**Kick-off: cave survey rover**

A planetary-robotics group needs a wheel-leg rover: a vehicle that walks on rimless, spoked wheels. It will map lava tubes where people can't safely go first. The group is publicly funded and has a field season booked, so the first machine must be in its scientists' hands by then. We build two a year.

**Getting there and in**
- Passes an opening 650 mm wide and 650 mm high on level ground. Length is at most 1,050 mm, for the transport case.
- Two people carry it over rubble: 22 kg at most.

**On the ground**
- Climbs ledges of 120 mm, also under diagonally opposite wheels, with all wheels still bearing.
- Climbs 20 degree slopes and stays there when power is cut.
- At least 1.2 m/s on the level.
- A leg wedged in a crack at full speed must not end the trip.

**Energy and safety**
- 1.9 hours on full batteries at an average draw of 150 W.
- Batteries are changed in the cave, in gloves, without exposing the electronics.
- Emergency stop by hand and by radio, within 0.5 m from full speed on the level.

**Payload**
- 1.5 kg of sensors in all. This includes the group's own spinning lidar: 1.0 kg, 85.3 mm across, four M5 threads on a 72 mm circle, 12 V. It needs a clear view all round.
- Pictures in total darkness.

**Environment**
- -10 to 40 °C, dripping water, sharp basalt and fine grit. No immersion.

**Cost and making**
- This is a premium instrument. Coming back matters more than price, but two a year will not repay production tooling.
- Our workshop has the usual machine tools, sheet-metal, welding and printing equipment. Outside firms do casting, moulding, cutting, coating, gears and circuit boards.

# The design

## What the cave asks, in numbers

The mass budget is 16 kg. The parts add up to an estimated 18.4 kg, so I size with that: 180 N in all, 45 N per wheel. The worst cases are a ledge under one wheel, a 20 degree slope, a jammed leg, and the whole weight landing on one wheel.

## Design decisions

1. **Five legs per wheel, 203 mm radius.** The axle bobs between 203 mm on one foot and 161.5 × cos 36° + 41.5 = 172 mm on two. Three legs would let it sink to 122 mm. With seven, the next foot is only 61 mm up when one leg stands upright; with five it is 115 mm up, about right for stepping onto a 120 mm ledge.

2. **Four driven wheels, steered by speed difference.** Steered wheels would add pivots and actuators in the grit. Track is 536 mm and wheelbase 510 mm.

3. **One passive roll joint between the axles.** A rigid frame would lift a wheel off uneven ground, and four sprung arms mean four dirty pivots. One free joint keeps all four wheels down and lets the rear pair share its load equally. Diagonal ledges plus the legs' 31 mm of bob need 2 × asin(151/536) = 33 degrees; the joint has 35 each way. A hollow 7075 spine turns in two 6906 bearings 60 mm apart. One axle's weight on one wheel gives 90 N × 0.268 m = 24 Nm at the stop, so I design the stop for 60 Nm. A closed 20 × 60 × 2 mm keel stiffens the belly against that twist: 60,000 / (2 × 18 × 58 × 2) = 14 MPa between its holes.

4. **Each motor inside its axle tube.** Motors in the hull would need chains or belts out to the wheels. A 38 mm gearmotor in line with the wheel leaves only a sealed shaft outside.
   - Torque: 0.157 Nm × 78 × 0.9 = 11 Nm rated. The controller limits the peak to 16 Nm.
   - Speed: 5,800 / 78 = 74 rpm. Each step advances 242 mm, so five steps a turn give 1.5 m/s.
   - Slope: on 20 degrees a foot stands up to 148 mm ahead of its axle. With the centre of mass at mid-wheelbase and 210 mm up, the rear axle carries about 150 N: 75 × 0.148 = 11 Nm per wheel.
   - Ledge: a front wheel needs 45 × 0.18 = 8 Nm. When the front already stands on the ledge, a rear wheel carries up to about 77 N and needs 14 Nm, within the peak.

5. **A slip clutch in every drive.** The current limit cannot stop the rotor's inertia, which I estimate would put 44 Nm into a jammed leg. A tolerance ring on the gearhead slips at 18 to 24 Nm: above the drive's 16, below the coupling spider's 32 and the leg's 34. It lies ahead of the wheel's encoder, so the leg's angle stays known after a slip.

6. **Wheel bearings 29 mm apart in a carrier.** The whole weight on one wheel loads the outer bearing with 180 × 70.5 / 29 = 440 N. A sideways push as large at the foot adds 180 × 203 / 29 = 1,260 N. Together that is 1,700 N, under a 6002's static rating of 2,850 N. Behind the hub's labyrinth sits a lip seal.

7. **Plastic star, separate rubber feet.** The star is milled from acetal plate, faced to 16 mm. Tread cast onto it would scrap the star when worn. Instead, two printed resin shells clamp each 90 Shore A foot to its leg with three M3 screws.

8. **A milled, finned tub as the dry hull.** A folded box would need sealed seams and added fins. The tub has neither vents nor fans; the computer and the motor bridges give their heat to its floor. A formed ASA lid closes it on foam.

9. **Battery drawers outside the hull.** Packs in the tub would mean opening it in dripping water. Two 14.8 V, 10 Ah packs in series give 296 Wh. Each has its own sealed PA12 box under the tub, with a relief vent and 10.5 mm beside the pack for swelling. The rear screw passes a slot, because PA12 grows and shrinks more than the aluminium.

10. **A tower on four pillars.** The pillars carry the tower's load past the thin lid. The lidar stands at the top, with eight lamps at 45 degree steps round it, below its window. Two cameras look forward. The rear pillars stand wider, so the tower fits one way only. Each side of its base has four blind M4 holes for the last 0.3 kg of sensors, 88 mm apart along the rover and 30 mm in height. Screws through the 2.5 mm wall would need seals, so pads inside thicken it to 10.5 mm there.

11. **A stop that doesn't trust one contact.** Hand button, radio stop and watchdog sit in one line. It feeds the main contactor, each bridge's enable and, for each motor, a relay that drops and shorts it through 5.6 ohm when the line opens. A welded contactor therefore can't defeat it. There are no holding brakes: a free wheel rests on two feet up to atan(95/172) = 29 degrees, the rover only with all its legs in step.

## Making two a year

- Milled aluminium: tub, axle and roll housings, covers, tower base.
- Turned, some then milled: tubes, shafts, hubs, spine, pillars, neck, lamp ring.
- Laser cut: skid plate, clamp plates, rails, gaskets, pads, grommets.
- Printed: PA12 battery boxes, camera cover, roll cover and lead guides; resin foot holders.
- Simple tools only for the 40 feet and two lids a year. The feet have one degree of draft; the lid has three.
- Sawn tube: keel.
- Bought: gearmotors, bearings, seals, couplings' spiders and output hubs, encoders, packs, sensors except the group's own lidar, computer, plugs.

## Leads across moving joints

- Front motor leads rise through the housing into the tub.
- Rear motor leads pass through the spine's 20 mm bore. The rear encoders use a grey loop to an M12 plug, with slack for the whole roll.
- All leads to the tower meet in one keyed plug.

## Assembly and field service

1. Press each clutch together, try its torque on the bench and fit it to its gearmotor.
2. Build each shaft, its bearings and encoder into the carrier. Slide this into the tube, then the motor from the other end.
3. Bolt two drives to each axle housing and the spine to the rear one. Pass the spine through the roll housing; add collar, encoder ring and locknut.
4. Screw the pillars and lid posts into the tub. Bolt both ends under it, then fit keel and skid plate.
5. Fit electronics, gasket and lid. Plug in the tower and screw it down.
6. Fit the drawers and wheels; zero the encoders.

In the cave, two M4 screws release a drawer, and its plug comes off once it is drawn out. A foot comes off with three M3 screws.

## Verdicts against the brief

- **Opening:** met; 563 mm wide with level axles, under 590 mm with the legs out of step, and at most 360 + 203 = 563 mm high. The brakes and the taller tower will take from both margins, so both sizes must be checked again.
- **Length:** met, 916 mm.
- **Mass:** met on estimate as drawn, 16 kg budgeted and 18.4 kg summed; to be weighed. Brakes, larger packs, taller tower and the last 0.3 kg of sensors come on top. They may add 21 - 18.4 = 2.6 kg, because a rear wheel on a ledge reaches its 16 Nm peak at 18.4 × 16 / 14 = 21 kg.
- **Ledges:** roll range met, torque met up to 21 kg; grip to be tested.
- **Slope:** torque met, with rear peaks at the rated 11 Nm. The added mass lifts them above it, so the motors' heat is to be tested, and grip too.
- **Staying put:** missed with the legs out of step: two wheels on two feet and two upright hold 2 × 45 × cos 20° × 95/172 = 47 N against 180 × sin 20° = 62 N. In step, to be tested. It may roll on to the next two-foot stance first. Each motor needs a spring-applied brake, at some cost in mass and in width. Two lie in line on each axle, so the opening leaves each at most (650 - 590) / 2 = 30 mm; whether one fits is to be checked.
- **Speed:** met, 1.5 m/s.
- **Jammed leg:** to be tested.
- **Run time:** missed in use. At room temperature 296 / 150 = 1.97 hours, but only to empty. At -10 °C the packs give less; to be tested. The recall at 20 per cent charge leaves about 1.6. Packs and boxes must grow to 1.9 × 150 / 0.8 = 356 Wh, plus what the cold takes.
- **Battery change:** hull stays closed; work in gloves to be tested.
- **Emergency stop:** estimated at 0.25 m; to be tested.
- **Payload:** mass and mounting met, supply missed in part. The sensors, radio and lamps weigh about 1.2 kg. The remaining 0.3 kg goes on the tower base's M4 holes, below the lidar's window. The neck's socket gives these sensors Ethernet but no power; which voltage and current they need is for the group to say.
- **Lidar view:** met for level beams with level axles: the wheels reach 203 mm above the axles, the window's middle stands at 326 mm. Missed at full roll, where a raised rear wheel reaches about 328 mm above the front axle and hides part of the view. The tower must grow, and the opening leaves 650 - 563 = 87 mm. All of it would lift the window's middle from 326 to 413 mm and, with the wheel's rim about 300 mm away, clear beams down to atan((413 - 328) / 300) = 16 degrees below level; the lidar's lowest beam must be checked against that.
- **Pictures in darkness:** lamps and cameras fitted; to be tested.
- **Temperature, water and grit:** to be tested.
- **Cost:** not costed.
- **Field season:** not shown. The group must name its date, and the four missing items and the open tests must be scheduled against it.

Two trade-offs remain. The fuses lie under the tower and lid, so changing one means removing both. Every clutch needs its own bench trial.

To the buyer: the model that follows doesn't yet have the brakes, the larger packs, the taller tower or a supply for the extra sensors. We won't put it on a slope without the brakes, nor hand it over until all four are in.

design.py (build123d, millimetres) builds the pieces and their assembly, and ends with product, the parts list, where each made piece names the folder of its shop programs. Its other words: bodies: what moves as one, the first standing still; joins: how the copies of a body hold; joints: a tree, each at 0 in the pose drawn; stops: copies that meet at the end of a range; couples: gears, screws, belts and cables; rolls: how it runs on the floor; cables: drawn only; order: each copy with the way it comes from, and how far; show: about six seconds of the product at work; along: threaded on before the wire is fixed; wobbles: wheels off centre; yearly: how many are made in a year; spec: the ratings, loads, sizes and flows of such a product; drives: what moves each axis; tools: tool points with their payload; unit: two parts of one bought reducer or screw. Part 1 of 4:

FILE: design.py
"""Wheel-leg cave rover: four driven rimless wheels, a passive roll joint and a lidar tower."""

import functools
import math

from build123d import *


# ---- Skeleton. Rover frame: origin in the middle of the front axle, x along it, y to the rear, z up.
TRACK, WHEELBASE = 536, 510
ROLL_RANGE = 35
WHEEL_ANGLE = {"front right": -14.5, "front left": -14.5, "rear right": 11.5, "rear left": 1}
LEGS = 5
LEG_STEP = 360 / LEGS

# ---- Threads: pitch, clearance hole, countersink
PITCH = {2: 0.4, 2.5: 0.45, 3: 0.5, 4: 0.7, 5: 0.8, 6: 1}
CLEAR = {2: 2.4, 2.5: 2.9, 3: 3.4, 4: 4.5, 5: 5.5, 6: 6.6}
SINK = 2.24  # ISO 10642 head, times d
LEAD_IN, SLIP = 0.5, 0.04  # chamfer of bores and spigots; play of a spigot, off the shaft

# ---- Wheel. Wheel frame: z along the axle, y along the leg of symmetry; a leg's own frame has y along that leg.
STAR_T, STAR_CORNER, STRIP = 16, 2.2, 4.5  # corners as the cutter leaves them
LEG_ROOT, LEG_HALF = 133, 22
ARCH_CENTRE, ARCH_FLANK, ARCH_BASE = 159.5, 20, 137
ARCH_STAR, ARCH_PLAY, ARCH_HOLDER = 13, 0.3, 16.2
FOOT_SCREWS = [(-12.5, 142), (12.5, 142), (0, 163.5)]
FOOT_W, EAR_R, NUT_AF, NUT_DEPTH, LIP_H = 27, 5, 5.7, 3.8, 1.5
TREAD_CENTRE, TREAD_R, TREAD_SPAN, TREAD_RIBS, RIB_H = 161.5, 39.5, 50, 10, 2
TAIL_T, FLANK_BULGE, BAND_T = 1.6, (30.8, 165), 2.4
CUSHION_CORE = (163, 17.5)  # centre and radius of the thick inner band
WEB_T, WEB_STEP, WEB_PAIRS, WEB_SPLAY = 1.2, 18, 11, (2, 1.2)
FOOT_SHORE = 90  # Shore A: a foot gives 1 mm under the standing rover, and takes a step's 1.2 J within 12 mm of its 14
FOOT_DRAFT, CELL_CORNER = 1, 0.5  # from the middle to each side
TAIL_WEBS = [((19, 153), (32, 157)), ((20, 153), (31, 148))]
DOVETAIL = (3.5, 5.5, 1.6, 0.5)  # neck, tip, depth, corner
HUB_SCREW_R, HUB_SCREW_ANGLES = 14, (5, 52, 128, 175, 270)
SLEEVE_D, SLEEVE_L, SLEEVE_SEAT = 6, 20, 4.1  # round the hub screws: they drive the star and limit its squeeze
CLAMP_D, CLAMP_T, CLAMP_HOLE = 37, 2, 7  # the hole passes a key, but not the end screw's head

# ---- Wheel drive. Drive frame: z along the axle from the rover's middle, x the way that the encoders' sockets face.
HOUSING_HALF = 57
TUBE_SPIGOT_D, TUBE_SPIGOT_L = 48, 6
FLANGE_W, FLANGE_T, FLANGE_R, FLANGE_PITCH = 54, 5, 5, 44
TUBE_D, TUBE_STEP, TUBE_END_D, TUBE_END = 50, 132, 43, 212
MOTOR_BORE, CARRIER_BORE = 44, 38
CARRIER_RING, CARRIER_GROOVE = 35, (35.6, 208, 2.1)  # O-ring; its groove's root, start and width
MOTOR_D, ENCODER_END, MOTOR_END, GEAR_END, GEAR_FACE = 38, 3, 10, 74, 121
ENCODER_D, MOTOR_TERMINALS = 16, (-11.5, -16)  # on the motor's back, where two drives leave 20 mm for their leads
JACK, JACK_AT = (8, 7, 6), (12.2, 4)  # four-pole sockets, side by side: the motor encoder's at -y, the wheel encoder's at +y
GEAR_RATIO, GEAR_PILOT_D, GEAR_PILOT_L, GEAR_PCD, GEAR_SHAFT_D, GEAR_SHAFT_END = 78, 22, 3, 30, 12, 150
MOTOR_FLANGE_T, NOTCH_W, NOTCH_R, NOTCH_ANGLE = 8, 4, 17.5, 67.5
COUPLING_D, GEAR_HUB, COUPLING_HUB, COUPLING_BORE, COUPLING_GAP, JAW_ANGLE = 30, 20, 14, 14, 13, 40
JAW_R, JAW_L = 8, 11.5
CLUTCH_D, CLUTCH_L, CLUTCH_TRACK = 22, 18, (20, 15)  # slip clutch in the gearhead's hub: its bore and depth; diameter and width of the tolerance ring's track
CLUTCH_WEB_BORE = 12.5  # the web under the jaws keeps the key in
CLUTCH_STRIP, CLUTCH_WAVES, CLUTCH_GRIP = 0.3, 22, 0.04
CLUTCH_NM = (18, 24)  # each is tried on the bench: it slips above the drive's 16 Nm, and below what spider (32 Nm) and leg (34 Nm) bear
SHAFT_START = GEAR_SHAFT_END + COUPLING_GAP
SHAFT_SHOULDER = SHAFT_START + COUPLING_HUB
SHAFT_D, COLLAR_D, HUB_BORE, SHAFT_END = 15, 20, 14, 258
INNER_BEARING, OUTER_BEARING = (15, 28, 7), (15, 32, 9)  # 6902 and 6002
INNER_AT, OUTER_AT = 194, 222
SHAFT_CLIP, BORE_CLIP, WHEEL_SEAL = (14.3, 18.6, 1, 1.1), (28.6, 33.7, 1.2, 1.3), (20, 32, 7)  # DIN 471 15, DIN 472 32
CARRIER_START, CARRIER_MOUTH, CARRIER_SCREWS = 186, 22, 204
CARRIER_NECK, CARRIER_NECK_D, CARRIER_NOSE, CARRIER_NOSE_D, CARRIER_END = 222, 40, 237, 36, 240
HUB_D, HUB_START, HUB_SEAT, FLUTE_R, FLUTE_AT, FLUTE_L = 43, 238, 241, 5.5, 24, 13
HUB_FACE = (TRACK - STAR_T) / 2
BUSH_D, BUSH_L, BUSH_NOSE, BUSH_SEAT = 17, 15.7, 1.5, 9.8
RING_D, RING_L, HEAD_L, HEAD_SCREW_R, HEAD_SCREW_ANGLE = 22, 6, 6, 16, 35  # wheel encoder
HEAD_SPAN = 2 * HEAD_SCREW_ANGLE + 24
GUIDE_R, GUIDE_LEAD, GUIDE_TONGUE = (16, 18.8), 2, (2, 3.2, 4)  # a sleeve round the coupling, with the encoder's lead in a groove outside
GEAR_KEY, COUPLING_KEY, HUB_KEY = (4, 4, CLUTCH_L, 2.5, 1.8), (5, 5, COUPLING_HUB, 3, 2.3), (5, 5, 14, 3, 2.3)  # DIN 6885: b, h, l, t1, t2
HUB_KEY_AT = 249.5
SEAL_GRIP = (0.2, 0.4)  # a free lip seal is so much larger than its bore and smaller than its shaft
RADIAL, TOP_AND_BOTTOM = (0, 90, 180, 270), (0, 180)

# ---- Axle housings and belly
HOUSING_W, HOUSING_TOP, BELLY, FRONT_BACK = 27, 27, -33, 45
ORING_CORD, ORING_SEAT = 1.5, 2.05  # the tube's flange presses its ring into a 45 degree chamfer
WINDOW_D, COVER_RING, COVER_GROOVE = 36, 40, (2.1, 1.15)
COVER_HALF, COVER_EDGE, COVER_CROWN, COVER_PANEL = 55, 2.5, 7, (92, 35, 9)
COVER_SCREWS = (80, 42)  # inboard of the tubes' screws
GLAND_THREAD, GLAND_SEAT = (12, 1.5), (18, 0.8)  # M12 x 1.5 panel socket
AXLE_PLUG = (15, 26, 22)  # angled M12 plug: diameter, length and height of its arm
LOOP_ARCH = ((5, 500, 64), (-0.2, 1, -0.1))  # place and heading of the grey loop above the rear axle
LOOP_BIGHT = (((-56, 40, 30), (-0.2, 0.6, -1)), ((-50, 50, 10), (0.7, 0.4, -0.8)))  # its slack for the whole roll, in the rear axle's frame
FRONT_POCKET, BELLY_POCKET = (84, 29, 16, -5.5), (56, 58, 6.5, 8)  # width, height or length, depth, middle
SKID_HALF, SKID_T, SKID_END = 62, 3, 404
KEEL_W, KEEL_WALL, KEEL_CORNER, KEEL_ENDS, KEEL_SCREWS = 20, 2, 0.5, (68, 339), (78, 98, 202, 309, 329)  # a closed tube between tub and skid plate
RIVET_NUT = (6, 7, 10)  # M4: body, flush head, length

# ---- Battery drawers. Drawer frame: z from the middle of the bay's height, so that one drawer, turned over, serves both sides.
BAY_Z, BAY_H = (HOUSING_TOP + BELLY) / 2, HOUSING_TOP - BELLY
CASE_IN, CASE_OUT, CASE_WALL, CASE_PLAY, CASE_MID, CASE_L = 10.5, 70, 2.5, 0.5, 207.5, 350
CASE_BOX, CASE_CORNER, CASE_FLANGE = (127, 321), 1.5, (8, 12)  # the sealed box: its mouth and its end; width and depth of the inboard flange
PACK, PACK_CORNER, PAD = (44, 170, 52), 2, (34, 160, 1.5)  # its four cells stand side by side and swell along x
SWELL_PAD = (46, 160, 12)  # soft open-cell foam in the 10.5 mm beside the pack
CAP_T, CAP_LEDGE, CAP_GASKET_W, CAP_FIN = 4, 5.5, 5, (24, 3, 22.5)  # fins that keep the pack at the far end: width, thickness, height
CAP_SCREWS, CAP_SCREW_L, CAP_EAR = (3, 20), 16, 7  # the screws lie so far beside the box's sides and from its middle
PACK_SOCKET_X, RELIEF_VENT = 35.5, (56, 15.5, 12)  # x, z, thread
SENSE_RESISTOR, SENSE_PINS = (3, 8), 7.5  # diameter and length in its sleeve; the signal pins from the socket's middle
PACK_SOCKET, PLUG, PLUG_PITCH = (21, 28, 3, 12, 10), (26, 40), 8  # thread, flange, its height, nose, tail; plug: diameter, length
PLUG_DEPTH = 10  # how far a round plug goes onto its socket
GRIP_L, GRIP_OUT, GRIP_AT, GRIP_T, GRIP_HOOK = 70, 15, 6, 3, 6  # two finger lips
RAIL_H, RAIL_T, RAIL_PITCH, RAIL_TAP = 9, 2, 340, 11.2
RAIL_FLOAT = 1.5  # the front screw locates the drawer; at the rear one a slot lets it grow and shrink by so much
TIES, TIE_W, TIE_T = (326, 352), 2.5, 1

# ---- Roll joint, in y of the rover frame
ROLL_FRONT, ROLL_WIDE, ROLL_BACK, ROLL_NOSE = 372, 400, 440, 474
ROLL_NARROW, ROLL_NOSE_D, ROLL_MOUTH = 36, 56, 42
ROLL_BEARING, ROLL_BEARING_AT, ROLL_SEAL = (30, 47, 9), (395, 455), (35, 47, 7)  # 6906
ROLL_CLIP = (42.5, 49.5, 1.75, 1.85)  # DIN 472 47
STOP_POCKET, STOP_POCKET_Z, STOP_POCKET_END = (84, 49), -0.5, 393
SPINE_START, SPINE_BORE, SPINE_FLANGE, SPINE_PLATE, SPINE_PILOT = 363, 20, 478, (48, 54), (26, 3)
SPINE_SCREWS = (36, 44)
STOP_R, STOP_BACK_R, STOP_T, STOP_HUB_D, STOP_L = 21, 22.5, 18, 35, 21
STOP_PAD, STOP_PAD_X = (18, 20, 4), 23
STOP_KEY = (6, 4, 20, 2.5, 1.6)  # DIN 6885-3
LOCKNUT, ROLL_RING = (45, 7), (44, 3)  # KM6; magnet ring
STOP_AT = ROLL_BEARING_AT[0] - STOP_L
ROLL_HEAD_SCREWS = [(-45.5, -14), (-45.5, 4)]
HOOD_FRONT, HOOD_HALF, HOOD_FLANGE, HOOD_WALL, HOOD_ROOM = 341, 41, 10, 2, 49  # the cover over the stop pocket and the spine's mouth
HOOD_SCREWS = [(x, z) for x in (-53, 53) for z in (-14, 8)]

# ---- Tub and lid
TUB_HALF, TUB_FRONT, TUB_BACK, TUB_CORNER, TUB_TOP = 92, -32, 420, 26, 83
TUB_WALL, TUB_FLOOR, BILGE = 2.5, 4, 19
FINS, FIN_T, FIN_PITCH, FIN_OUT = 5, 1.5, 6, 9
LIP_T, LIP_HIGH, BILGE_IN = 1.5, 7, 15.5
FLOOR = HOUSING_TOP + TUB_FLOOR
GASKET_W, GASKET_T, GASKET_SET = 9, 5, 3.4
LID_OUT, LID_T, LID_DRAFT, LID_EDGE = 6, 2.1, 3, 9
LID_TOP, LID_CREST, LID_SLOPE, LID_BLEND = 136, 155, 7, 400
POSTS, POST_D, POST_SEAT, DIMPLE_D, WASHER = [(-66, -4), (66, -4)], 8, 114, 12, (4.2, 9, 1)  # hold the lid's nose on its gasket
FRONT_SLOT, BATTERY_SLOT, REAR_SLOT = (0, 3, 36, 22), (0, 54, 36, 16), (0, 354, 20, 18)  # x, y, width, length
GROMMET_T, THIN_GROMMET_T, LEAD_D, MOTOR_LEAD_D, SIGNAL_D = 3, 2, 4, 2.2, 2.5
BATTERY_LEADS, SENSE_LEADS, REAR_LEADS, ROLL_LEAD = (4, 54), (12, 54), ((2.5, 349), (2.5, 353.5)), (-3, 359)  # where they cross the floor
FLOOR_POCKETS, POCKET_DEPTH = [(140, 52, 0, 160), (18, 136, -64, 268), (18, 76, 64, 298)], 2.5  # width, length, x, y
FRONT_BOLTS = [(-12, 24), (12, 24), (-44, 38), (44, 38)]
ROLL_BOLTS = [(-49.5, 381), (49.5, 381), (-30, 397), (30, 397)]
FRONT_DOWELS, ROLL_DOWELS = [(-28, 38), (28, 38)], [(-41, 397), (41, 397)]
DOWEL_TIGHT, DOWEL_FREE, STUD_RELIEF = 3.98, 4.05, (4.5, 1)
FRONT_SKID = [(-35, -18), (35, -18), (-35, 36), (35, 36)]
ROLL_SKID = [(-49.5, 381), (49.5, 381), (-30, 397), (30, 397)]
AERIAL, GLAND = (-60, 57, 6.5), (-14, 64, 12.5)  # x, z, hole
MAIN_SWITCH = (12, 65, 19)
AERIAL_STUB, AERIAL_LEAN, AERIAL_STEM, AERIAL_L = 33, 18, 42, 102

# ---- Tower, about its own upright axis
TOWER_Y = 268
BASE, BASE_WALL, BASE_SIDE, BASE_ROOF, BASE_CORNER = (148, 162, 55), 3, 2.5, 4, 6.5
SENSOR_PAD, SENSOR_HOLES = (44, 10, 8), (150, 180)  # pads inside the side walls, for further sensors: place in y, width, depth; heights of their M4 holes
TOWER_GASKET_W, TOWER_GASKET_T, TOWER_GASKET_SET = 6, 3, 1.9
BASE_FOOT = LID_TOP + TOWER_GASKET_SET
BASE_TOP = BASE_FOOT + BASE[2]
PILLAR_FRONT, PILLAR_REAR = (43, -63), (48, 63)  # the rear pair stands wider, so the tower fits one way only
PILLARS = [(s * x, y) for x, y in (PILLAR_FRONT, PILLAR_REAR) for s in (-1, 1)]
PILLAR_D, PILLAR_TIP, PILLAR_SEAT, BOSS_R = 12, 9, 3, 6
BONDED_WASHER = (5.1, 10, 1)  # under the heads on the roof: its rubber lip seals on head and roof
LID_HOLE, NECK_HOLE, TOWER_HOLE, LAMP_HOLE = 50, 40, 46, (0, -55, 14)
LAMP_LEADS, SOCKET_LEAD, CAMERA_LEADS = (0, 2.6, 3), (0, -3), 3  # about the middle of their hole
DECK_POST, DECK_T, DECK_D, DECK_ARM = 50, 2, 46, 8  # carries the tower's socket over the controller
TOWER_SOCKET, TOWER_PLUG = (32, 28, 9, 20, 10), (38, 20)  # thread, nose, ends of both, tail; plug: diameter, length
STOP_BUTTON, BUTTON_SEAL, BUTTON_SEAL_SET = (0, 160, 16), (16, 22, 1), 0.85  # in the rear wall: x, z, hole
NECK_D, NECK_WALL, NECK_FLOOR, NECK_TOP, NECK_PILOT = 140, 3, 3, 245, 3
RISER_D, RISER_BORE, RISER_SEAT = 84, 62, 1
LIDAR_D, LIDAR_FOOT, LIDAR_SPLIT, LIDAR_TOP, LIDAR_PCD = 85.3, 216, 272, 360, 72
RING_LIP, RING_SPIGOT, RING_WALL, RING_COLLAR_D = 5, 9, 4, 104
RING_AF, RING_FOOT, RING_TOP, RING_MOUTH = 106, 264, 292, 88
GUTTER_D, GUTTER_FLOOR, GUTTER_LIP, DRAIN_D = 91, 258, 3, 4  # takes what runs down the lidar's head and lets it out under the lamps
RING_BORE, LIDAR_RING, NECK_RING = 85.7, (85, 251.5), (131, 242.2)  # O-rings on the lidar's fixed base and in the neck: bore, start of the groove
RING_GROOVE = (2.1, 1.2)  # width, and depth from the face that is sealed
LAMPS, LAMP_W, LAMP_T, LAMP_SCREW, LAMP_WIRE_D = 8, 25, 2, 9.5, 5
DUCT_R, DUCT_D, LAMP_LEAD_D = 48.5, 3.5, 1  # each lamp's leads run down inside the ring's wall
LAMP_WIRE_AT, LAMP_PADS, LAMP_PAD = 16, (3.5, 10), (3, 4, 0.2)  # they come out beside the plate and bend over its edge to two pads on its front
LEAD_BUSH, LAMP_LEAD_PITCH = (LAMP_WIRE_D + 0.5, 2.5), 1.6
LAMP_Z = (RING_FOOT + RING_TOP) / 2
SOCKET_Z, SOCKET_ANGLE, VENT = 222, -45, (-30, 147)
FRONT_RIBS, FRONT_RIB_PITCH, FRONT_GROOVE = 9, 6, (1.5, 0.4)  # across the base's front: width and depth of the grooves between them
CAMERA_X, CAMERA_Z, CAMERA_PITCH = 21, 156.5, 15  # the middle of the pair
CAMERA_BOX, CAMERA_BOX_UP, CAMERA_FLANGE, CAMERA_BOSS = (24, 54, 13), 9, (32, 4), (18, 18)  # flange and lens boss: width, and height over the wall
CAMERA_SCREWS = [(x, y) for y in (-10.5, 18.5) for x in (-13, 13)]
CAMERA_ROOM, CAMERA_GASKET_W, CAMERA_WINDOW = (15, 48, 10.5), 3, (14, 1.5)
CAMERA, LENS, CAMERA_HOLES, CAMERA_HOLE = (14, 14, 5), (8, 16), [(-5, 5), (5, 5)], 12

# ---- Electrics. Boards: length in x, length in y, hole pitches; sockets about the board's middle
BATTERY_V, PEAK_A, DUMP_OHMS, STOP_OHMS = 29.6, 5.8, 3.3, 5.6
BOARD_T, STANDOFF = 1.6, 10
DRIVER, POWER, CONTROLLER = (60, 56, 52, 48), (140, 72, 132, 64), (90, 70, 82, 62)
DRIVER_AT = {"front right": (-41, 94, 0), "front left": (41, 94, 0), "rear right": (-41, 368, 180), "rear left": (41, 368, 0)}
POWER_Y = 160
BRIDGE_AT, GAP_PAD = (-10, -3), (20, 20, 12)  # the driver chip, and the pad that leads its heat into the tub
DRIVER_SOCKETS = {"motor": (-12, -22), "supply": (-10, 22), "control": (-26, 2)}
POWER_SOCKETS = {"battery": (-10, -28), "contactor": (10, -28), "front right": (-33, 3), "rear right": (-11, 3), "rear left": (11, 3), "front left": (33, 3),
                 "computer": (-34, 31), "tower": (-22, 31), "lamps": (-2, 31), "controller": (34, 31), "resistor": (54, -15)}
CONTROLLER_SOCKETS = {"front right": (-24, -29), "front left": (24, -29), "rear right": (-24, 29), "rear left": (24, 29), "right encoders": (-39, -12), "left encoders": (39, -12),
                      "rear encoders": (-39, 14), "roll encoder": (0, 29), "supply": (-8, -29), "coil": (7, -29), "stop": (39, 8), "usb": (39, 19),
                      "right pack": (-31, -4), "left pack": (31, -4), "lamps": (31, 8)}
COMPUTER, COMPUTER_EARS = (102, 102, 30), (50, 110)
EAR_T, MODULE_EARS = 2.5, 8
FUSE, CONTACTOR, RESISTOR = (20, 22, 22), (26, 22, 34), (20, 30, 12)
FUSE_AT, CONTACTOR_AT, RESISTOR_AT = (-36, 12), (36, 12), (63, 230)
IMU, RADIO, LAMP_DRIVER = (36, 56, 23), (36, 56, 16), (26, 48, 14)
IMU_AT, RADIO_AT, LAMP_DRIVER_AT = (-51, 0, 0), (51, 0, 0), (0, 52, 90)


# ---- Sketch helpers
UP = (Align.CENTER, Align.CENTER, Align.MIN)


def polar(r, angle):
    return r * math.cos(math.radians(angle)), r * math.sin(math.radians(angle))


def grid(width, length, x=0, y=0):
    return [(x + i * width / 2, y + j * length / 2) for j in (-1, 1) for i in (-1, 1)]


def facing(point, way, x=None):
    """The place at point whose z is way."""
    return Plane(origin=point, x_dir=x, z_dir=way).location


def radially(r, z, angles=RADIAL):
    return [facing((*polar(r, a), z), (*polar(1, a), 0), (0, 0, 1)) for a in angles]


def outline(*steps):
    """A face through corners (x, y); ((x, y), (x, y)) is an arc through the first point to the second."""
    edges, here = [], steps[0]
    for step in [*steps[1:], steps[0]]:
        end = step[1] if isinstance(step[0], tuple) else step
        if math.dist(here, end) > 1e-6:
            edges.append(Edge.make_three_point_arc(here, *step) if end is not step else Edge.make_line(here, end))
        here = end
    face = Face(Wire(edges))
    return face if face.normal_at().Z > 0 else -face


def rounded(*corners):
    """A face through corners (x, y) or (x, y, radius)."""
    steps = []
    for a, b, c in zip(corners[-1:] + corners[:-1], corners, corners[1:] + corners[:1]):
        if len(b) == 2:
            steps.append(b)
            continue
        p = Vector(b[:2])
        u, v = (Vector(a[:2]) - p).normalized(), (Vector(c[:2]) - p).normalized()
        half = math.radians(u.get_angle(v)) / 2
        start, mid, end = p + u * (b[2] / math.tan(half)), p + (u + v).normalized() * (b[2] / math.sin(half) - b[2]), p + v * (b[2] / math.tan(half))
        steps += [(start.X, start.Y), ((mid.X, mid.Y), (end.X, end.Y))]
    return outline(*steps)


def both_sides(*corners):
    return (*corners, *((-c[0], *c[1:]) for c in corners[::-1] if c[0]))


def slab(width, length, radius, x=0, y=0):
    return rounded(*((x + i * width / 2, y + j * length / 2, radius) for i, j in ((-1, -1), (1, -1), (1, 1), (-1, 1))))


def section(*points):
    """Half a turned section, from points (diameter, z)."""
    return Plane.XZ * outline(*((d / 2, z) for d, z in points))


def sector(r0, r1, span, at=0):
    a, b = at - span / 2, at + span / 2
    return outline(polar(r0, a), polar(r1, a), (polar(r1, at), polar(r1, b)), polar(r0, b), (polar(r0, at), polar(r0, a)))


def on_level(z, face):
    return face.moved(Location((0, 0, z)))


@functools.cache
def tapped(d, depth):
    """A blind tapped hole down from z = 0, drilled three pitches deeper."""
    core, bottom = d - PITCH[d], depth + 3 * PITCH[d]
    return Solid.revolve(section((0, 0), (d, 0), (d, -depth), (core, -depth), (core, -bottom), (0, -bottom - core / 2 * math.tan(math.radians(20)))), 360, Axis.Z)


@functools.cache
def drilled(d, depth):
    """A blind hole down from z = 0, with the drill's point."""
    return Solid.revolve(section((0, 0), (d, 0), (d, -depth), (0, -depth - 0.3 * d)), 360, Axis.Z)


@functools.cache
def countersunk(d, depth):
    return Solid.revolve(section((0, 0), (SINK * d, 0), (CLEAR[d], (CLEAR[d] - SINK * d) / 2), (CLEAR[d], -depth), (0, -depth)), 360, Axis.Z)


def keyway(key, shaft_d, z0, z1):
    """The pocket of a parallel key on the +x side of a shaft, round at both ends."""
    b = key[0]
    slot = outline((z0 + b / 2, -b / 2), (z1 - b / 2, -b / 2), ((z1, 0), (z1 - b / 2, b / 2)), (z0 + b / 2, b / 2), ((z0, 0), (z0 + b / 2, -b / 2)))
    return Plane(origin=(shaft_d / 2 - key[3], 0, 0), x_dir=(0, 0, 1), z_dir=(1, 0, 0)) * slot


def hub_keyway(key, bore):
    return outline((0, -key[0] / 2), (bore / 2 + key[4], -key[0] / 2), (bore / 2 + key[4], key[0] / 2), (0, key[0] / 2))


# ---- Wheel
HUB_SCREWS = [polar(HUB_SCREW_R, a) for a in HUB_SCREW_ANGLES]


def leg(k, across, along=LEG_ROOT):
    """A point of the k-th leg, counted clockwise from the leg of symmetry."""
    (x, y), (u, v) = polar(along, 90 - k * LEG_STEP), polar(across, -k * LEG_STEP)
    return x + u, y + v


def arch_half(radius, y):
    return radius / math.cos(math.radians(ARCH_FLANK)) + (ARCH_CENTRE - y) * math.tan(math.radians(ARCH_FLANK))


def arch(radius, base=ARCH_BASE):
    """The outline of a leg's end: a round tip and two flanks."""
    x, y = polar(radius, ARCH_FLANK)
    return outline((arch_half(radius, base), base), (x, ARCH_CENTRE + y), ((0, ARCH_CENTRE + radius), (-x, ARCH_CENTRE + y)), (-arch_half(radius, base), base))


def dovetails(play=0):
    """The three keys between foot and holder: one at the tip, one on each flank."""
    neck, tip, depth, corner = DOVETAIL
    key = rounded(*both_sides((tip / 2 + play, -depth - play, corner), (neck / 2 + play, 0), (neck / 2 + play, 1)))
    middle = (ARCH_CENTRE + FOOT_SCREWS[0][1]) / 2 + STRIP
    return [Pos(0, ARCH_CENTRE + ARCH_HOLDER) * key, *(Pos(s * arch_half(ARCH_HOLDER, middle), middle) * Rot(0, 0, s * (ARCH_FLANK - 90)) * key for s in (-1, 1))]


def star_plan():
    out, inner = LEG_HALF, LEG_HALF - STRIP
    rim = outline((0, LEG_ROOT), leg(0, out), ((24.5, 112), (26, 90)), ((42.5, 63), (74, 54.5)), ((98, 59.5), leg(1, -out)), leg(1, out), ((110, 10.3), (90, 0.5)),
                  ((75, -19), (73, -49)), ((86, -71), leg(2, -out)), leg(2, out), ((49, -106), (34, -89)), ((18, -80), (0, -77)))
    first_leg = outline((0, LEG_ROOT), leg(0, inner), ((21.3, 80), (9.5, 22)), ((6, 17), (0, 15)))
    second_leg = outline(leg(1, -inner), ((70, 48), (19.5, 19.5)), (19.5, 0.5), (74, 0), ((100, 10.8), leg(1, inner)))
    third_leg = outline(leg(2, -inner), ((60, -41.5), (19, -9.5)), ((9.5, -9.5), (5.3, -19)), ((13, -46), (28, -78.5)), ((47, -96.5), leg(2, inner)))
    upper_brace = outline((25.8, 80), ((37.5, 60.5), (56, 48)), ((35, 35.7), (14.5, 21.5)), ((22.5, 50), (25.8, 80)))
    side_brace = outline((23, -6), (75, -4.5), ((68.5, -22), (67.5, -43)), ((47, -23.5), (23, -6)))
    fork = outline((0, -24), ((8, -49), (20.5, -75.7)), ((0, -72.5), (-20.5, -75.7)), ((-8, -49), (0, -24)))
    (eye_x, eye_y), tip = FOOT_SCREWS[1], FOOT_SCREWS[2][1] - STRIP
    eyes = rounded(*both_sides((inner, LEG_ROOT), (inner, eye_y - STRIP, STAR_CORNER), (eye_x - STRIP, eye_y - STRIP, STRIP), (eye_x - STRIP, eye_y + STRIP, 2),
                               (arch_half(ARCH_STAR - STRIP, eye_y + STRIP), eye_y + STRIP, STAR_CORNER), (arch_half(ARCH_STAR - STRIP, tip), tip, STAR_CORNER)))
    stub = outline(*both_sides((out, LEG_ROOT), (arch_half(ARCH_STAR, ARCH_BASE), ARCH_BASE)))
    with BuildSketch() as plan:
        add(rim)
        add([first_leg, third_leg, second_leg.fillet_2d(STAR_CORNER, second_leg.vertices().sort_by(Axis.X)[:2])], mode=Mode.SUBTRACT)
        add([w.fillet_2d(STAR_CORNER, w.vertices()) for w in (upper_brace, side_brace)], mode=Mode.SUBTRACT)
        mirror(about=Plane.YZ)
        add(fork.fillet_2d(STAR_CORNER, fork.vertices()), mode=Mode.SUBTRACT)
        with PolarLocations(0, LEGS):
            add([stub, arch(ARCH_STAR)])
            add(eyes, mode=Mode.SUBTRACT)
            with Locations(*FOOT_SCREWS):
                Circle(CLEAR[3] / 2, mode=Mode.SUBTRACT)
        with Locations(*HUB_SCREWS):
            Circle(CLEAR[4] / 2, mode=Mode.SUBTRACT)
    return plan.sketch


def make_spoke_star():
    with BuildPart() as star:
        extrude(star_plan(), STAR_T / 2, both=True)
        Hole(BUSH_D / 2, STAR_T)
        with Locations(*HUB_SCREWS):
            Hole(SLEEVE_D / 2, STAR_T)
    return star.part


def tread_point(radius, angle):
    x, y = polar(radius, 90 - angle)
    return x, TREAD_CENTRE + y


def tread():
    """The tread's zigzag from right to left: ribs at both ends, grooves between."""
    steps = 2 * (TREAD_RIBS - 1)
    return [tread_point(TREAD_R + RIB_H * (1 - k % 2), TREAD_SPAN * (1 - 2 * k / steps)) for k in range(steps + 1)]


def web(a, b):
    side = (Vector(b) - Vector(a)).normalized().cross(Vector(0, 0, 1)) * (WEB_T / 2)
    return outline(*((p.X, p.Y) for p in (Vector(a) + side, Vector(b) + side, Vector(b) - side, Vector(a) - side)))


def blunted(cell):
    """A cell of the foot with its corners rounded."""
    return Face(cell.outer_wire().offset_2d(-CELL_CORNER, Kind.INTERSECTION).offset_2d(CELL_CORNER, Kind.ARC))


def make_foot():
    tail, (bx, by) = arch_half(ARCH_HOLDER, ARCH_BASE) + TAIL_T, FLANK_BULGE
    ribs = tread()
    skin = outline((tail, ARCH_BASE), ((bx, by), ribs[0]), *ribs[1:], ((-bx, by), (-tail, ARCH_BASE)))
    (cx, cy), low = tread_point(TREAD_R - BAND_T, TREAD_SPAN + 3), ARCH_BASE + 9
    room = outline((tail, low), ((bx - TAIL_T, by), (cx, cy)), (tread_point(TREAD_R - BAND_T, 0), (-cx, cy)), ((TAIL_T - bx, by), (-tail, low)))
    with BuildSketch() as cells:
        add(room)
        add(arch(ARCH_HOLDER + TAIL_T), mode=Mode.SUBTRACT)
        with Locations((0, CUSHION_CORE[0])):
            Circle(CUSHION_CORE[1], mode=Mode.SUBTRACT)
        with Locations((0, TREAD_CENTRE)), PolarLocations(0, WEB_PAIRS, -WEB_STEP * (WEB_PAIRS - 1) / 2, WEB_STEP * WEB_PAIRS):
            add([web((s * WEB_SPLAY[0], ARCH_HOLDER), (s * WEB_SPLAY[1], TREAD_R)) for s in (-1, 1)], mode=Mode.SUBTRACT)
        add([web((s * a[0], a[1]), (s * b[0], b[1])) for a, b in TAIL_WEBS for s in (-1, 1)], mode=Mode.SUBTRACT)
    with BuildPart() as foot:
        extrude(skin, FOOT_W / 2, taper=FOOT_DRAFT)
        for cell in cells.faces().filter_by(lambda face: face.area > 4):
            extrude(on_level(FOOT_W / 2, blunted(cell)), -FOOT_W / 2, taper=FOOT_DRAFT, mode=Mode.SUBTRACT)
        extrude(arch(ARCH_HOLDER, ARCH_BASE - 1), FOOT_W / 2, mode=Mode.SUBTRACT)
        extrude(dovetails(), STAR_T / 2)
        mirror(about=Plane.XY)
    return foot.part


def make_foot_holder():
    base, seam = ARCH_BASE - LIP_H, 0.1
    with BuildPart() as holder:
        with BuildSketch(Plane.XY.offset(seam)):
            add(arch(ARCH_HOLDER))
            with Locations((0, ARCH_BASE - LIP_H / 2)):
                Rectangle(2 * (arch_half(ARCH_HOLDER, ARCH_BASE) + TAIL_T), LIP_H)
            add(arch(ARCH_STAR + ARCH_PLAY, base), mode=Mode.SUBTRACT)
        extrude(amount=FOOT_W / 2 - seam)
        with BuildSketch(Plane.XY.offset(STAR_T / 2)):
            add(arch(ARCH_STAR + 1, base))
            add(arch(ARCH_STAR - 2, base), mode=Mode.SUBTRACT)
            with Locations(*FOOT_SCREWS):
                Circle(EAR_R)
            for x, y in FOOT_SCREWS[:2]:
                with Locations((x + math.copysign(EAR_R * 0.8, x), y)):
                    Rectangle(EAR_R * 1.6, 2 * EAR_R)
            with Locations((0, FOOT_SCREWS[2][1] + EAR_R * 0.7)):
                Rectangle(2 * EAR_R, EAR_R * 1.4)
        extrude(amount=(FOOT_W - STAR_T) / 2)
        extrude(dovetails(ARCH_PLAY), STAR_T / 2 + ARCH_PLAY, mode=Mode.SUBTRACT)
        with BuildSketch(Plane.XY.offset(FOOT_W / 2)):
            with Locations(*FOOT_SCREWS):
                RegularPolygon(NUT_AF / 2, 6, major_radius=False)
        extrude(amount=-NUT_DEPTH, mode=Mode.SUBTRACT)
        with Locations(*FOOT_SCREWS):
            Hole(CLEAR[3] / 2, FOOT_W)
    return holder.part


def make_clamp_plate():
    """Follows the star's middle: it spreads the five screws' load over the plastic, and keeps the end screw from backing out."""
    with BuildPart() as plate:
        with BuildSketch():
            add(star_plan())
            Circle(CLAMP_D / 2, mode=Mode.INTERSECT)
        extrude(amount=CLAMP_T)
        Hole(CLAMP_HOLE / 2, CLAMP_T)
    return plate.part


# ---- Wheel drive
HUB_SECTION = [(HUB_BORE + 1, HUB_SEAT), (CARRIER_NOSE_D + 1, HUB_SEAT), (CARRIER_NOSE_D + 1, HUB_START), (HUB_D - 1, HUB_START), (HUB_D, HUB_START + LEAD_IN), (HUB_D, HUB_FACE - 2),
               (HUB_D - 4, HUB_FACE), (HUB_BORE + 1, HUB_FACE), (HUB_BORE, HUB_FACE - LEAD_IN), (HUB_BORE, HUB_SEAT + LEAD_IN)]


def make_wheel_hub():
    with BuildPart() as hub:
        revolve(section(*HUB_SECTION), Axis.Z)
        extrude(on_level(HUB_START, hub_keyway(HUB_KEY, HUB_BORE)), HUB_FACE - HUB_START, mode=Mode.SUBTRACT)
        with BuildSketch(Plane.XY.offset(HUB_FACE)):
            with PolarLocations(FLUTE_AT, LEGS, 90):
                Circle(FLUTE_R)
        extrude(amount=-FLUTE_L, mode=Mode.SUBTRACT)
        with Locations(*((x, y, HUB_FACE) for x, y in HUB_SCREWS)):
            add(tapped(4, 13.5), mode=Mode.SUBTRACT)
            Hole(SLEEVE_D / 2, SLEEVE_SEAT)
    return hub.part


BUSH_SECTION = [(CLEAR[6], -BUSH_NOSE), (HUB_BORE - 0.8, -BUSH_NOSE), (HUB_BORE - SLIP, 0.4 - BUSH_NOSE), (HUB_BORE - SLIP, 0), (BUSH_D - 0.1, 0), (BUSH_D - 0.1, BUSH_L - LEAD_IN),
                (BUSH_D - 1.1, BUSH_L), (11, BUSH_L), (11, BUSH_SEAT), (CLEAR[6], BUSH_SEAT)]


def make_clamp_bush():
    with BuildPart() as bush:
        revolve(section(*BUSH_SECTION), Axis.Z)
    return bush.part


COLLAR_AT = OUTER_AT + OUTER_BEARING[2]
SHAFT_TAP = 15
COUPLING_KEYWAY = (SHAFT_START - COUPLING_KEY[0], SHAFT_START + COUPLING_KEY[2] + COUPLING_KEY[0] / 2)
SHAFT_SECTION = [(0, SHAFT_START), (COUPLING_BORE - 1, SHAFT_START), (COUPLING_BORE - SLIP, SHAFT_START + LEAD_IN), (COUPLING_BORE - SLIP, SHAFT_SHOULDER),
                 (SHAFT_D, SHAFT_SHOULDER + LEAD_IN), (SHAFT_D, INNER_AT - SHAFT_CLIP[3]), (SHAFT_CLIP[0], INNER_AT - SHAFT_CLIP[3]), (SHAFT_CLIP[0], INNER_AT), (SHAFT_D, INNER_AT),
                 (SHAFT_D, COLLAR_AT), (COLLAR_D, COLLAR_AT), (COLLAR_D, HUB_SEAT - 1), (COLLAR_D - 1, HUB_SEAT), (HUB_BORE - SLIP, HUB_SEAT), (HUB_BORE - SLIP, SHAFT_END - LEAD_IN),
                 (HUB_BORE - 1, SHAFT_END), (0, SHAFT_END)]


def make_output_shaft():
    with BuildPart() as shaft:
        revolve(section(*SHAFT_SECTION), Axis.Z)
        extrude(keyway(COUPLING_KEY, COUPLING_BORE, *COUPLING_KEYWAY), SHAFT_D / 2, mode=Mode.SUBTRACT)
        extrude(keyway(HUB_KEY, HUB_BORE, HUB_KEY_AT - HUB_KEY[2] / 2, HUB_KEY_AT + HUB_KEY[2] / 2), HUB_KEY[1], mode=Mode.SUBTRACT)
        with Locations((0, 0, SHAFT_END)):
            add(tapped(6, SHAFT_TAP), mode=Mode.SUBTRACT)
    return shaft.part


def sleeve(bore, d, length):
    return [(bore, 0), (d, 0), (d, length), (bore, length)]


SPACER_SECTION = sleeve(SHAFT_D + 0.1, 19, OUTER_AT - INNER_AT - INNER_BEARING[2])


def make_bearing_spacer():
    with BuildPart() as spacer:
        revolve(section(*SPACER_SECTION), Axis.Z)
    return spacer.part


CARRIER_SECTION = [(CARRIER_MOUTH, CARRIER_START), (CARRIER_BORE - 1, CARRIER_START), (CARRIER_BORE - SLIP, CARRIER_START + LEAD_IN), (CARRIER_BORE - SLIP, TUBE_END), (TUBE_END_D, TUBE_END),
                   (TUBE_END_D, TUBE_END + 2), (CARRIER_NECK_D, CARRIER_NECK), (CARRIER_NECK_D, CARRIER_NOSE), (CARRIER_NOSE_D, CARRIER_NOSE), (CARRIER_NOSE_D, CARRIER_END),
                   (OUTER_BEARING[1] + 1, CARRIER_END), (OUTER_BEARING[1], CARRIER_END - LEAD_IN), (OUTER_BEARING[1], COLLAR_AT + BORE_CLIP[3]), (BORE_CLIP[1], COLLAR_AT + BORE_CLIP[3]),
                   (BORE_CLIP[1], COLLAR_AT), (OUTER_BEARING[1], COLLAR_AT), (OUTER_BEARING[1], OUTER_AT), (INNER_BEARING[1] + 1, OUTER_AT), (INNER_BEARING[1], OUTER_AT - LEAD_IN),
                   (INNER_BEARING[1], INNER_AT - 0.5), (CARRIER_MOUTH, INNER_AT - 0.5)]
HEAD_SCREWS = [polar(HEAD_SCREW_R, NOTCH_ANGLE + s * HEAD_SCREW_ANGLE) for s in (-1, 1)]


def make_bearing_carrier():
    with BuildPart() as carrier:
        revolve(section(*CARRIER_SECTION), Axis.Z)
        revolve(Pos(0, 0, CARRIER_GROOVE[1]) * section(*sleeve(CARRIER_GROOVE[0], CARRIER_BORE, CARRIER_GROOVE[2])), Axis.Z, mode=Mode.SUBTRACT)
        with Locations(*radially(CARRIER_BORE / 2, CARRIER_SCREWS)):  # one pair serves at the front axle, the other at the rear
            Hole(3 / 2, 6)
        with Locations(*(facing((x, y, CARRIER_START), (0, 0, -1)) for x, y in HEAD_SCREWS)):
            add(tapped(2, 4.7), mode=Mode.SUBTRACT)
    return carrier.part


FLANGE_SEAT = GEAR_FACE + MOTOR_FLANGE_T
GUIDE_START, GUIDE_LEAD_R = FLANGE_SEAT + 0.3, GUIDE_R[1] - GUIDE_LEAD / 2


def make_lead_guide():
    """Shut in between carrier and motor flange. Its window sits over the read head and its tongue in the flange's spare notch, so groove and notch line up."""
    deep, wide, long = GUIDE_TONGUE
    with BuildPart() as guide:
        with BuildSketch(Plane.XY.offset(GUIDE_START)):
            Circle(GUIDE_R[1])
            Circle(GUIDE_R[0], mode=Mode.SUBTRACT)
            with Locations((GUIDE_LEAD_R + GUIDE_LEAD / 2, 0)):
                SlotCenterToCenter(GUIDE_LEAD, GUIDE_LEAD + 0.1, mode=Mode.SUBTRACT)
        extrude(amount=CARRIER_START - GUIDE_START)
        extrude(on_level(CARRIER_START, sector(RING_D / 2, CARRIER_BORE / 2, HEAD_SPAN + 2)), -HEAD_L - 2.5, mode=Mode.SUBTRACT)
        extrude(on_level(GUIDE_START, slab(deep, wide, 0.8, deep / 2 - GUIDE_R[1] + 0.1)), -long, taper=5)
    return guide.part


MOTOR_FLANGE_SECTION = [(GEAR_PILOT_D + 1, GEAR_FACE), (MOTOR_BORE - SLIP, GEAR_FACE), (MOTOR_BORE - SLIP, FLANGE_SEAT - 1), (MOTOR_BORE - 2, FLANGE_SEAT), (GEAR_PILOT_D, FLANGE_SEAT),
                        (GEAR_PILOT_D, GEAR_FACE + LEAD_IN)]
GEAR_SCREWS, GEAR_SCREW_SEAT = [polar(GEAR_PCD / 2, a + 45) for a in RADIAL], 3.2


def make_motor_flange():
    with BuildPart() as flange:
        revolve(section(*MOTOR_FLANGE_SECTION), Axis.Z)
        with Locations(*((x, y, FLANGE_SEAT) for x, y in GEAR_SCREWS)):
            CounterBoreHole(CLEAR[3] / 2, 3, GEAR_SCREW_SEAT, MOTOR_FLANGE_T)
        with Locations(*radially(MOTOR_BORE / 2, GEAR_FACE + MOTOR_FLANGE_T / 2)):
            add(tapped(3, 6), mode=Mode.SUBTRACT)
        with BuildSketch(Plane.XY.offset(GEAR_FACE)):
            with PolarLocations(NOTCH_R + NOTCH_W, 2, NOTCH_ANGLE):
                SlotCenterToCenter(2 * NOTCH_W, NOTCH_W)
        extrude(amount=MOTOR_FLANGE_T, mode=Mode.SUBTRACT)
    return flange.part


CLUTCH_LAND = (CLUTCH_L - CLUTCH_TRACK[1]) / 2
SLIP_SLEEVE_SECTION = [(GEAR_SHAFT_D + 1, 0), (CLUTCH_D - SLIP, 0), (CLUTCH_D - SLIP, CLUTCH_LAND), (CLUTCH_TRACK[0], CLUTCH_LAND), (CLUTCH_TRACK[0], CLUTCH_L - CLUTCH_LAND),
                       (CLUTCH_D - SLIP, CLUTCH_L - CLUTCH_LAND), (CLUTCH_D - SLIP, CLUTCH_L - LEAD_IN), (CLUTCH_D - 1, CLUTCH_L), (GEAR_SHAFT_D, CLUTCH_L), (GEAR_SHAFT_D, LEAD_IN)]


def make_slip_sleeve():
    """Keyed to the gearhead. When a leg jams it turns on inside the tolerance ring, and the rotor's energy goes into that slip."""
    with BuildPart() as part:
        revolve(section(*SLIP_SLEEVE_SECTION), Axis.Z)
        extrude(hub_keyway(GEAR_KEY, GEAR_SHAFT_D), CLUTCH_L, mode=Mode.SUBTRACT)
    return part.part


GEAR_HUB_SECTION = [(CLUTCH_D + 0.6, 0), (COUPLING_D - 1, 0), (COUPLING_D, LEAD_IN), (COUPLING_D, GEAR_HUB), (CLUTCH_WEB_BORE, GEAR_HUB), (CLUTCH_WEB_BORE, CLUTCH_L), (CLUTCH_D, CLUTCH_L),
                    (CLUTCH_D, 1)]


def jaws(height):
    return [on_level(height, sector(JAW_R, COUPLING_D / 2, JAW_ANGLE, a)) for a in (90, 270)]


def make_gearhead_hub():
    """Its jaws fit a coupling spider of size 14. It lies ahead of the wheel's encoder, so the legs' angle is still known after a slip."""
    with BuildPart() as hub:
        revolve(section(*GEAR_HUB_SECTION), Axis.Z)
        extrude(jaws(GEAR_HUB), JAW_L)
    return hub.part


TUBE_START, FLANGE_BLANK = HOUSING_HALF - TUBE_SPIGOT_L, 74

TUBE_SECTION = [(MOTOR_BORE + 1, TUBE_START), (TUBE_SPIGOT_D - 1, TUBE_START), (TUBE_SPIGOT_D - SLIP, TUBE_START + 1), (TUBE_SPIGOT_D - SLIP, HOUSING_HALF), (FLANGE_BLANK, HOUSING_HALF),
                (FLANGE_BLANK, HOUSING_HALF + FLANGE_T), (TUBE_D, HOUSING_HALF + FLANGE_T), (TUBE_D, TUBE_STEP - 1), (TUBE_END_D, TUBE_STEP + 1), (TUBE_END_D, TUBE_END - LEAD_IN),
                (TUBE_END_D - 1, TUBE_END), (CARRIER_BORE + 1, TUBE_END), (CARRIER_BORE, TUBE_END - LEAD_IN), (CARRIER_BORE, FLANGE_SEAT), (MOTOR_BORE, FLANGE_SEAT), (MOTOR_BORE, TUBE_START + LEAD_IN)]
TUBE_SCREWS = radially(TUBE_D / 2, GEAR_FACE + MOTOR_FLANGE_T / 2, TOP_AND_BOTTOM) + radially(TUBE_END_D / 2, CARRIER_SCREWS, TOP_AND_BOTTOM)


def make_axle_tube():
    with BuildPart() as tube:
        revolve(section(*TUBE_SECTION), Axis.Z)
        extrude(slab(FLANGE_W, FLANGE_W, FLANGE_R), TUBE_END, mode=Mode.INTERSECT)
        with Locations(*((x, y, HOUSING_HALF) for x, y in grid(FLANGE_PITCH, FLANGE_PITCH))):
            Hole(CLEAR[4] / 2, FLANGE_T)
        with Locations(*TUBE_SCREWS):
            add(countersunk(3, 4), mode=Mode.SUBTRACT)
    return tube.part


# ---- Axle housings
COVER_FACE = Plane.XZ.offset(HOUSING_W)  # looks along -y; the rear housing is turned round, so that its cover looks back


def axle_housing(back):
    """The block that both axles share: one bore for both tubes, and a service window behind a cover."""
    with BuildPart() as housing:
        with Locations((0, -HOUSING_W, BELLY)):
            Box(2 * HOUSING_HALF, HOUSING_W + back, HOUSING_TOP - BELLY, align=(Align.CENTER, Align.MIN, Align.MIN))
        for side in (-1, 1):
            with Locations(facing((side * HOUSING_HALF, 0, 0), (side, 0, 0), (0, 1, 0))):
                CounterSinkHole(TUBE_SPIGOT_D / 2, TUBE_SPIGOT_D / 2 + ORING_SEAT, HOUSING_HALF, 90)
                with Locations(*grid(FLANGE_PITCH, FLANGE_PITCH)):
                    add(tapped(4, 8.5), mode=Mode.SUBTRACT)
        with Locations(COVER_FACE):
            Hole(WINDOW_D / 2, HOUSING_W / 1.5)
            with Locations(*grid(*COVER_SCREWS)):
                add(tapped(3, 6.5), mode=Mode.SUBTRACT)
        with BuildSketch(COVER_FACE):
            Circle((COVER_RING + ORING_CORD + COVER_GROOVE[0]) / 2)
            Circle((COVER_RING + ORING_CORD - COVER_GROOVE[0]) / 2, mode=Mode.SUBTRACT)
        extrude(amount=-COVER_GROOVE[1], mode=Mode.SUBTRACT)
    return housing.part


def cable_slot(x, y, width, length):
    return slab(width, length, 6.5, x, y)


def belly_holes(bolts, dowels, skid, rail_y):
    """The blind holes by which a block hangs under the tub and carries the skid plate and the rails."""
    return [*(Pos(x, y, HOUSING_TOP) * tapped(5, 11.5) for x, y in bolts),
            *(Solid.make_cylinder(DOWEL_TIGHT / 2, 6.5, Plane((x, y, HOUSING_TOP - 6.5))) for x, y in dowels),
            *(facing((x, y, BELLY), (0, 0, -1)) * tapped(4, 8.5) for x, y in skid),
            *(facing((s * HOUSING_HALF, rail_y, BAY_Z), (s, 0, 0)) * tapped(4, RAIL_TAP) for s in (-1, 1))]


def make_front_housing():
    with BuildPart() as housing:
        add(axle_housing(FRONT_BACK))
        extrude(on_level(HOUSING_TOP, cable_slot(*FRONT_SLOT)), -12, mode=Mode.SUBTRACT)
        extrude(Plane.XZ.offset(-FRONT_BACK) * slab(*FRONT_POCKET[:2], 6.5, 0, FRONT_POCKET[3]), FRONT_POCKET[2], mode=Mode.SUBTRACT)
        extrude(on_level(BELLY, slab(*BELLY_POCKET[:2], 8.5, 0, BELLY_POCKET[3])), BELLY_POCKET[2], mode=Mode.SUBTRACT)
        add(belly_holes(FRONT_BOLTS, FRONT_DOWELS, FRONT_SKID, CASE_MID - RAIL_PITCH / 2), mode=Mode.SUBTRACT)
    return housing.part


def make_rear_housing():
    with BuildPart() as housing:
        add(axle_housing(HOUSING_W))
        with Locations(facing((0, HOUSING_W, 0), (0, 1, 0), (1, 0, 0))):
            Hole(SPINE_PILOT[0] / 2, HOUSING_W / 2)
            with Locations(*grid(*SPINE_SCREWS)):
                add(tapped(5, 8.5), mode=Mode.SUBTRACT)
    return housing.part


def make_front_cover():
    crown = outline((-HOUSING_W, 0), (HOUSING_W, 0), (HOUSING_W, COVER_EDGE), ((0, COVER_CROWN), (-HOUSING_W, COVER_EDGE)))
    with BuildPart() as cover:
        extrude(Plane.YZ * crown, COVER_HALF, both=True)
        extrude(slab(*COVER_PANEL), COVER_CROWN, mode=Mode.INTERSECT)
        Box(2 * COVER_HALF, 2 * HOUSING_W, COVER_EDGE, align=UP)
        with Locations(*grid(*COVER_SCREWS)):
            Hole(CLEAR[3] / 2, COVER_CROWN)
    return cover.part


def make_rear_cover():
    with BuildPart() as cover:
        add(make_front_cover())
        with Locations((0, 0, COVER_CROWN)):
            CounterBoreHole(GLAND_THREAD[0] / 2, GLAND_SEAT[0] / 2, GLAND_SEAT[1], COVER_CROWN)
    return cover.part


# ---- Roll joint. The turned pieces have z along the roll axis and y up.
def make_roll_housing():
    plan = rounded(*both_sides((HOUSING_HALF, ROLL_FRONT), (HOUSING_HALF, ROLL_WIDE), (ROLL_NARROW, ROLL_WIDE + 6, 11), (ROLL_NARROW, ROLL_BACK)))
    clip = ROLL_BEARING_AT[1] + ROLL_BEARING[2]
    bore = section((0, STOP_POCKET_END), (ROLL_MOUTH, STOP_POCKET_END), (ROLL_MOUTH, ROLL_BEARING_AT[0]), (ROLL_BEARING[1], ROLL_BEARING_AT[0]), (ROLL_BEARING[1], clip), (ROLL_CLIP[1], clip),
                   (ROLL_CLIP[1], clip + ROLL_CLIP[3]), (ROLL_BEARING[1], clip + ROLL_CLIP[3]), (ROLL_BEARING[1], ROLL_NOSE - LEAD_IN), (ROLL_BEARING[1] + 1, ROLL_NOSE), (0, ROLL_NOSE))
    with BuildPart() as housing:
        extrude(on_level(BELLY, plan), HOUSING_TOP - BELLY)
        with BuildSketch(Plane.XZ.offset(-ROLL_BACK)):
            Circle(ROLL_NOSE_D / 2)
            with Locations((0, HOUSING_TOP)):
                Rectangle(ROLL_NOSE_D, ROLL_NOSE_D, align=(Align.CENTER, Align.MIN), mode=Mode.SUBTRACT)
        extrude(amount=ROLL_BACK - ROLL_NOSE)
        revolve(Rot(-90, 0, 0) * bore, Axis.Y, mode=Mode.SUBTRACT)
        extrude(Plane.XZ.offset(-STOP_POCKET_END) * slab(*STOP_POCKET, 5.5, 0, STOP_POCKET_Z), STOP_POCKET_END - ROLL_FRONT, mode=Mode.SUBTRACT)
        add(belly_holes(ROLL_BOLTS, ROLL_DOWELS, ROLL_SKID, CASE_MID + RAIL_PITCH / 2), mode=Mode.SUBTRACT)
        with Locations(*(facing((x, ROLL_FRONT, z), (0, -1, 0)) for x, z in ROLL_HEAD_SCREWS + HOOD_SCREWS)):
            add(tapped(3, 7), mode=Mode.SUBTRACT)
        with Locations(*((x, y, HOUSING_TOP) for x, y in BOARD_POSTS if y > ROLL_FRONT and abs(x) < HOUSING_HALF)):
            Hole(STUD_RELIEF[0] / 2, STUD_RELIEF[1])
    return housing.part


def make_roll_cover():
    """Bedded in sealant on the housing and under the tub, it makes stop pocket, encoder and spine part of the dry hull."""
    flange, foot = ROLL_FRONT - HOOD_FLANGE, STOP_POCKET_Z - STOP_POCKET[1] / 2
    plan = rounded(*both_sides((HOOD_HALF, HOOD_FRONT, 5), (HOOD_HALF, flange, 2), (HOUSING_HALF, flange), (HOUSING_HALF, ROLL_FRONT)))
    room = rounded(*both_sides((HOOD_HALF - HOOD_WALL, HOOD_FRONT + HOOD_WALL, 3), (HOOD_HALF - HOOD_WALL, flange + HOOD_WALL, 2), (HOOD_ROOM, flange + HOOD_WALL, 2), (HOOD_ROOM, ROLL_FRONT)))
    with BuildPart() as cover:
        extrude(on_level(foot - 3, plan), HOUSING_TOP - foot + 3)
        extrude(on_level(foot, room), STOP_POCKET[1], mode=Mode.SUBTRACT)
        extrude(on_level(HOUSING_TOP, cable_slot(*REAR_SLOT)), -TUB_FLOOR, mode=Mode.SUBTRACT)
        with Locations(*(facing((x, flange, z), (0, -1, 0)) for x, z in HOOD_SCREWS)):
            Hole(CLEAR[3] / 2, HOOD_FLANGE)
    return cover.part


SPINE_FACE, SPINE_BLANK, SPINE_THREAD_END = WHEELBASE - HOUSING_W, 70, STOP_AT - 1
SPINE_SHOULDER = ROLL_BEARING_AT[1] + ROLL_BEARING[2]
SPINE_SECTION = [(SPINE_BORE + 2, SPINE_START), (ROLL_BEARING[0] - 2, SPINE_START), (ROLL_BEARING[0], SPINE_START + 1), (ROLL_BEARING[0], SPINE_SHOULDER), (ROLL_SEAL[0] - 1, SPINE_SHOULDER),
                 (ROLL_SEAL[0], SPINE_SHOULDER + 1), (ROLL_SEAL[0], SPINE_FLANGE), (SPINE_BLANK, SPINE_FLANGE), (SPINE_BLANK, SPINE_FACE), (SPINE_PILOT[0] - SLIP, SPINE_FACE),
                 (SPINE_PILOT[0] - SLIP, SPINE_FACE + SPINE_PILOT[1] - LEAD_IN), (SPINE_PILOT[0] - 1, SPINE_FACE + SPINE_PILOT[1]), (SPINE_BORE + 2, SPINE_FACE + SPINE_PILOT[1]),
                 (SPINE_BORE, SPINE_FACE + SPINE_PILOT[1] - 1), (SPINE_BORE, SPINE_START + 1)]


def make_spine():
    with BuildPart() as spine:
        revolve(section(*SPINE_SECTION), Axis.Z)
        extrude(slab(*SPINE_PLATE, 5), WHEELBASE, mode=Mode.INTERSECT)
        with Locations(*((x, y, SPINE_FACE) for x, y in grid(*SPINE_SCREWS))):
            Hole(CLEAR[5] / 2, SPINE_FACE - SPINE_FLANGE)
        extrude(Rot(0, 0, 90) * keyway(STOP_KEY, ROLL_BEARING[0], SPINE_START - 10, ROLL_BEARING_AT[0]), STOP_KEY[1], mode=Mode.SUBTRACT)
    return spine.part


ROLL_SPACER_SECTION = sleeve(ROLL_BEARING[0] + 0.1, 34.5, ROLL_BEARING_AT[1] - ROLL_BEARING_AT[0] - ROLL_BEARING[2])


def make_roll_spacer():
    with BuildPart() as spacer:
        revolve(section(*ROLL_SPACER_SECTION), Axis.Z)
    return spacer.part


def make_stop_collar():
    """Each lower flat lies level on its pad at the end of the roll; before a knock crushes the pad, the flat across from it meets the pocket's roof."""
    cos, sin = polar(1, ROLL_RANGE)
    tip = ((STOP_R + STOP_BACK_R) / (2 * sin), (STOP_BACK_R - STOP_R) / (2 * cos), 2.5)
    wings = rounded(*both_sides((0, -STOP_R / cos, STOP_R), tip, (0, STOP_BACK_R / cos, STOP_BACK_R)))
    with BuildPart() as collar:
        extrude(wings, STOP_T)
        Cylinder(STOP_HUB_D / 2, STOP_L, align=UP)
        Hole(ROLL_BEARING[0] / 2 + SLIP / 2, STOP_L)
        extrude(Rot(0, 0, 90) * hub_keyway(STOP_KEY, ROLL_BEARING[0]), STOP_L, mode=Mode.SUBTRACT)
    return collar.part


def make_stop_pad():
    with BuildPart() as pad:
        extrude(slab(*STOP_PAD[:2], 1), STOP_PAD[2])
    return pad.part


# ---- Tub, lid and belly
def tub_plan(out=0, z=0):
    """The tub's outer wall seen from above, grown by out."""
    return on_level(z, slab(2 * (TUB_HALF + out), TUB_BACK - TUB_FRONT + 2 * out, TUB_CORNER + out, 0, (TUB_FRONT + TUB_BACK) / 2))


def ears(size, x, y, turn=0):
    """The two fixing holes of a small unit."""
    return [(x + s * dx, y + s * dy) for dx, dy in [polar((size[1] + MODULE_EARS) / 2, 90 + turn)] for s in (-1, 1)]


PILLARS_AT, KEEL_AT = [(x, TOWER_Y + y) for x, y in PILLARS], [(0, y) for y in KEEL_SCREWS]
BOARD_POSTS = [p for x, y, _ in DRIVER_AT.values() for p in grid(*DRIVER[2:], x, y)] + grid(*POWER[2:], 0, POWER_Y)
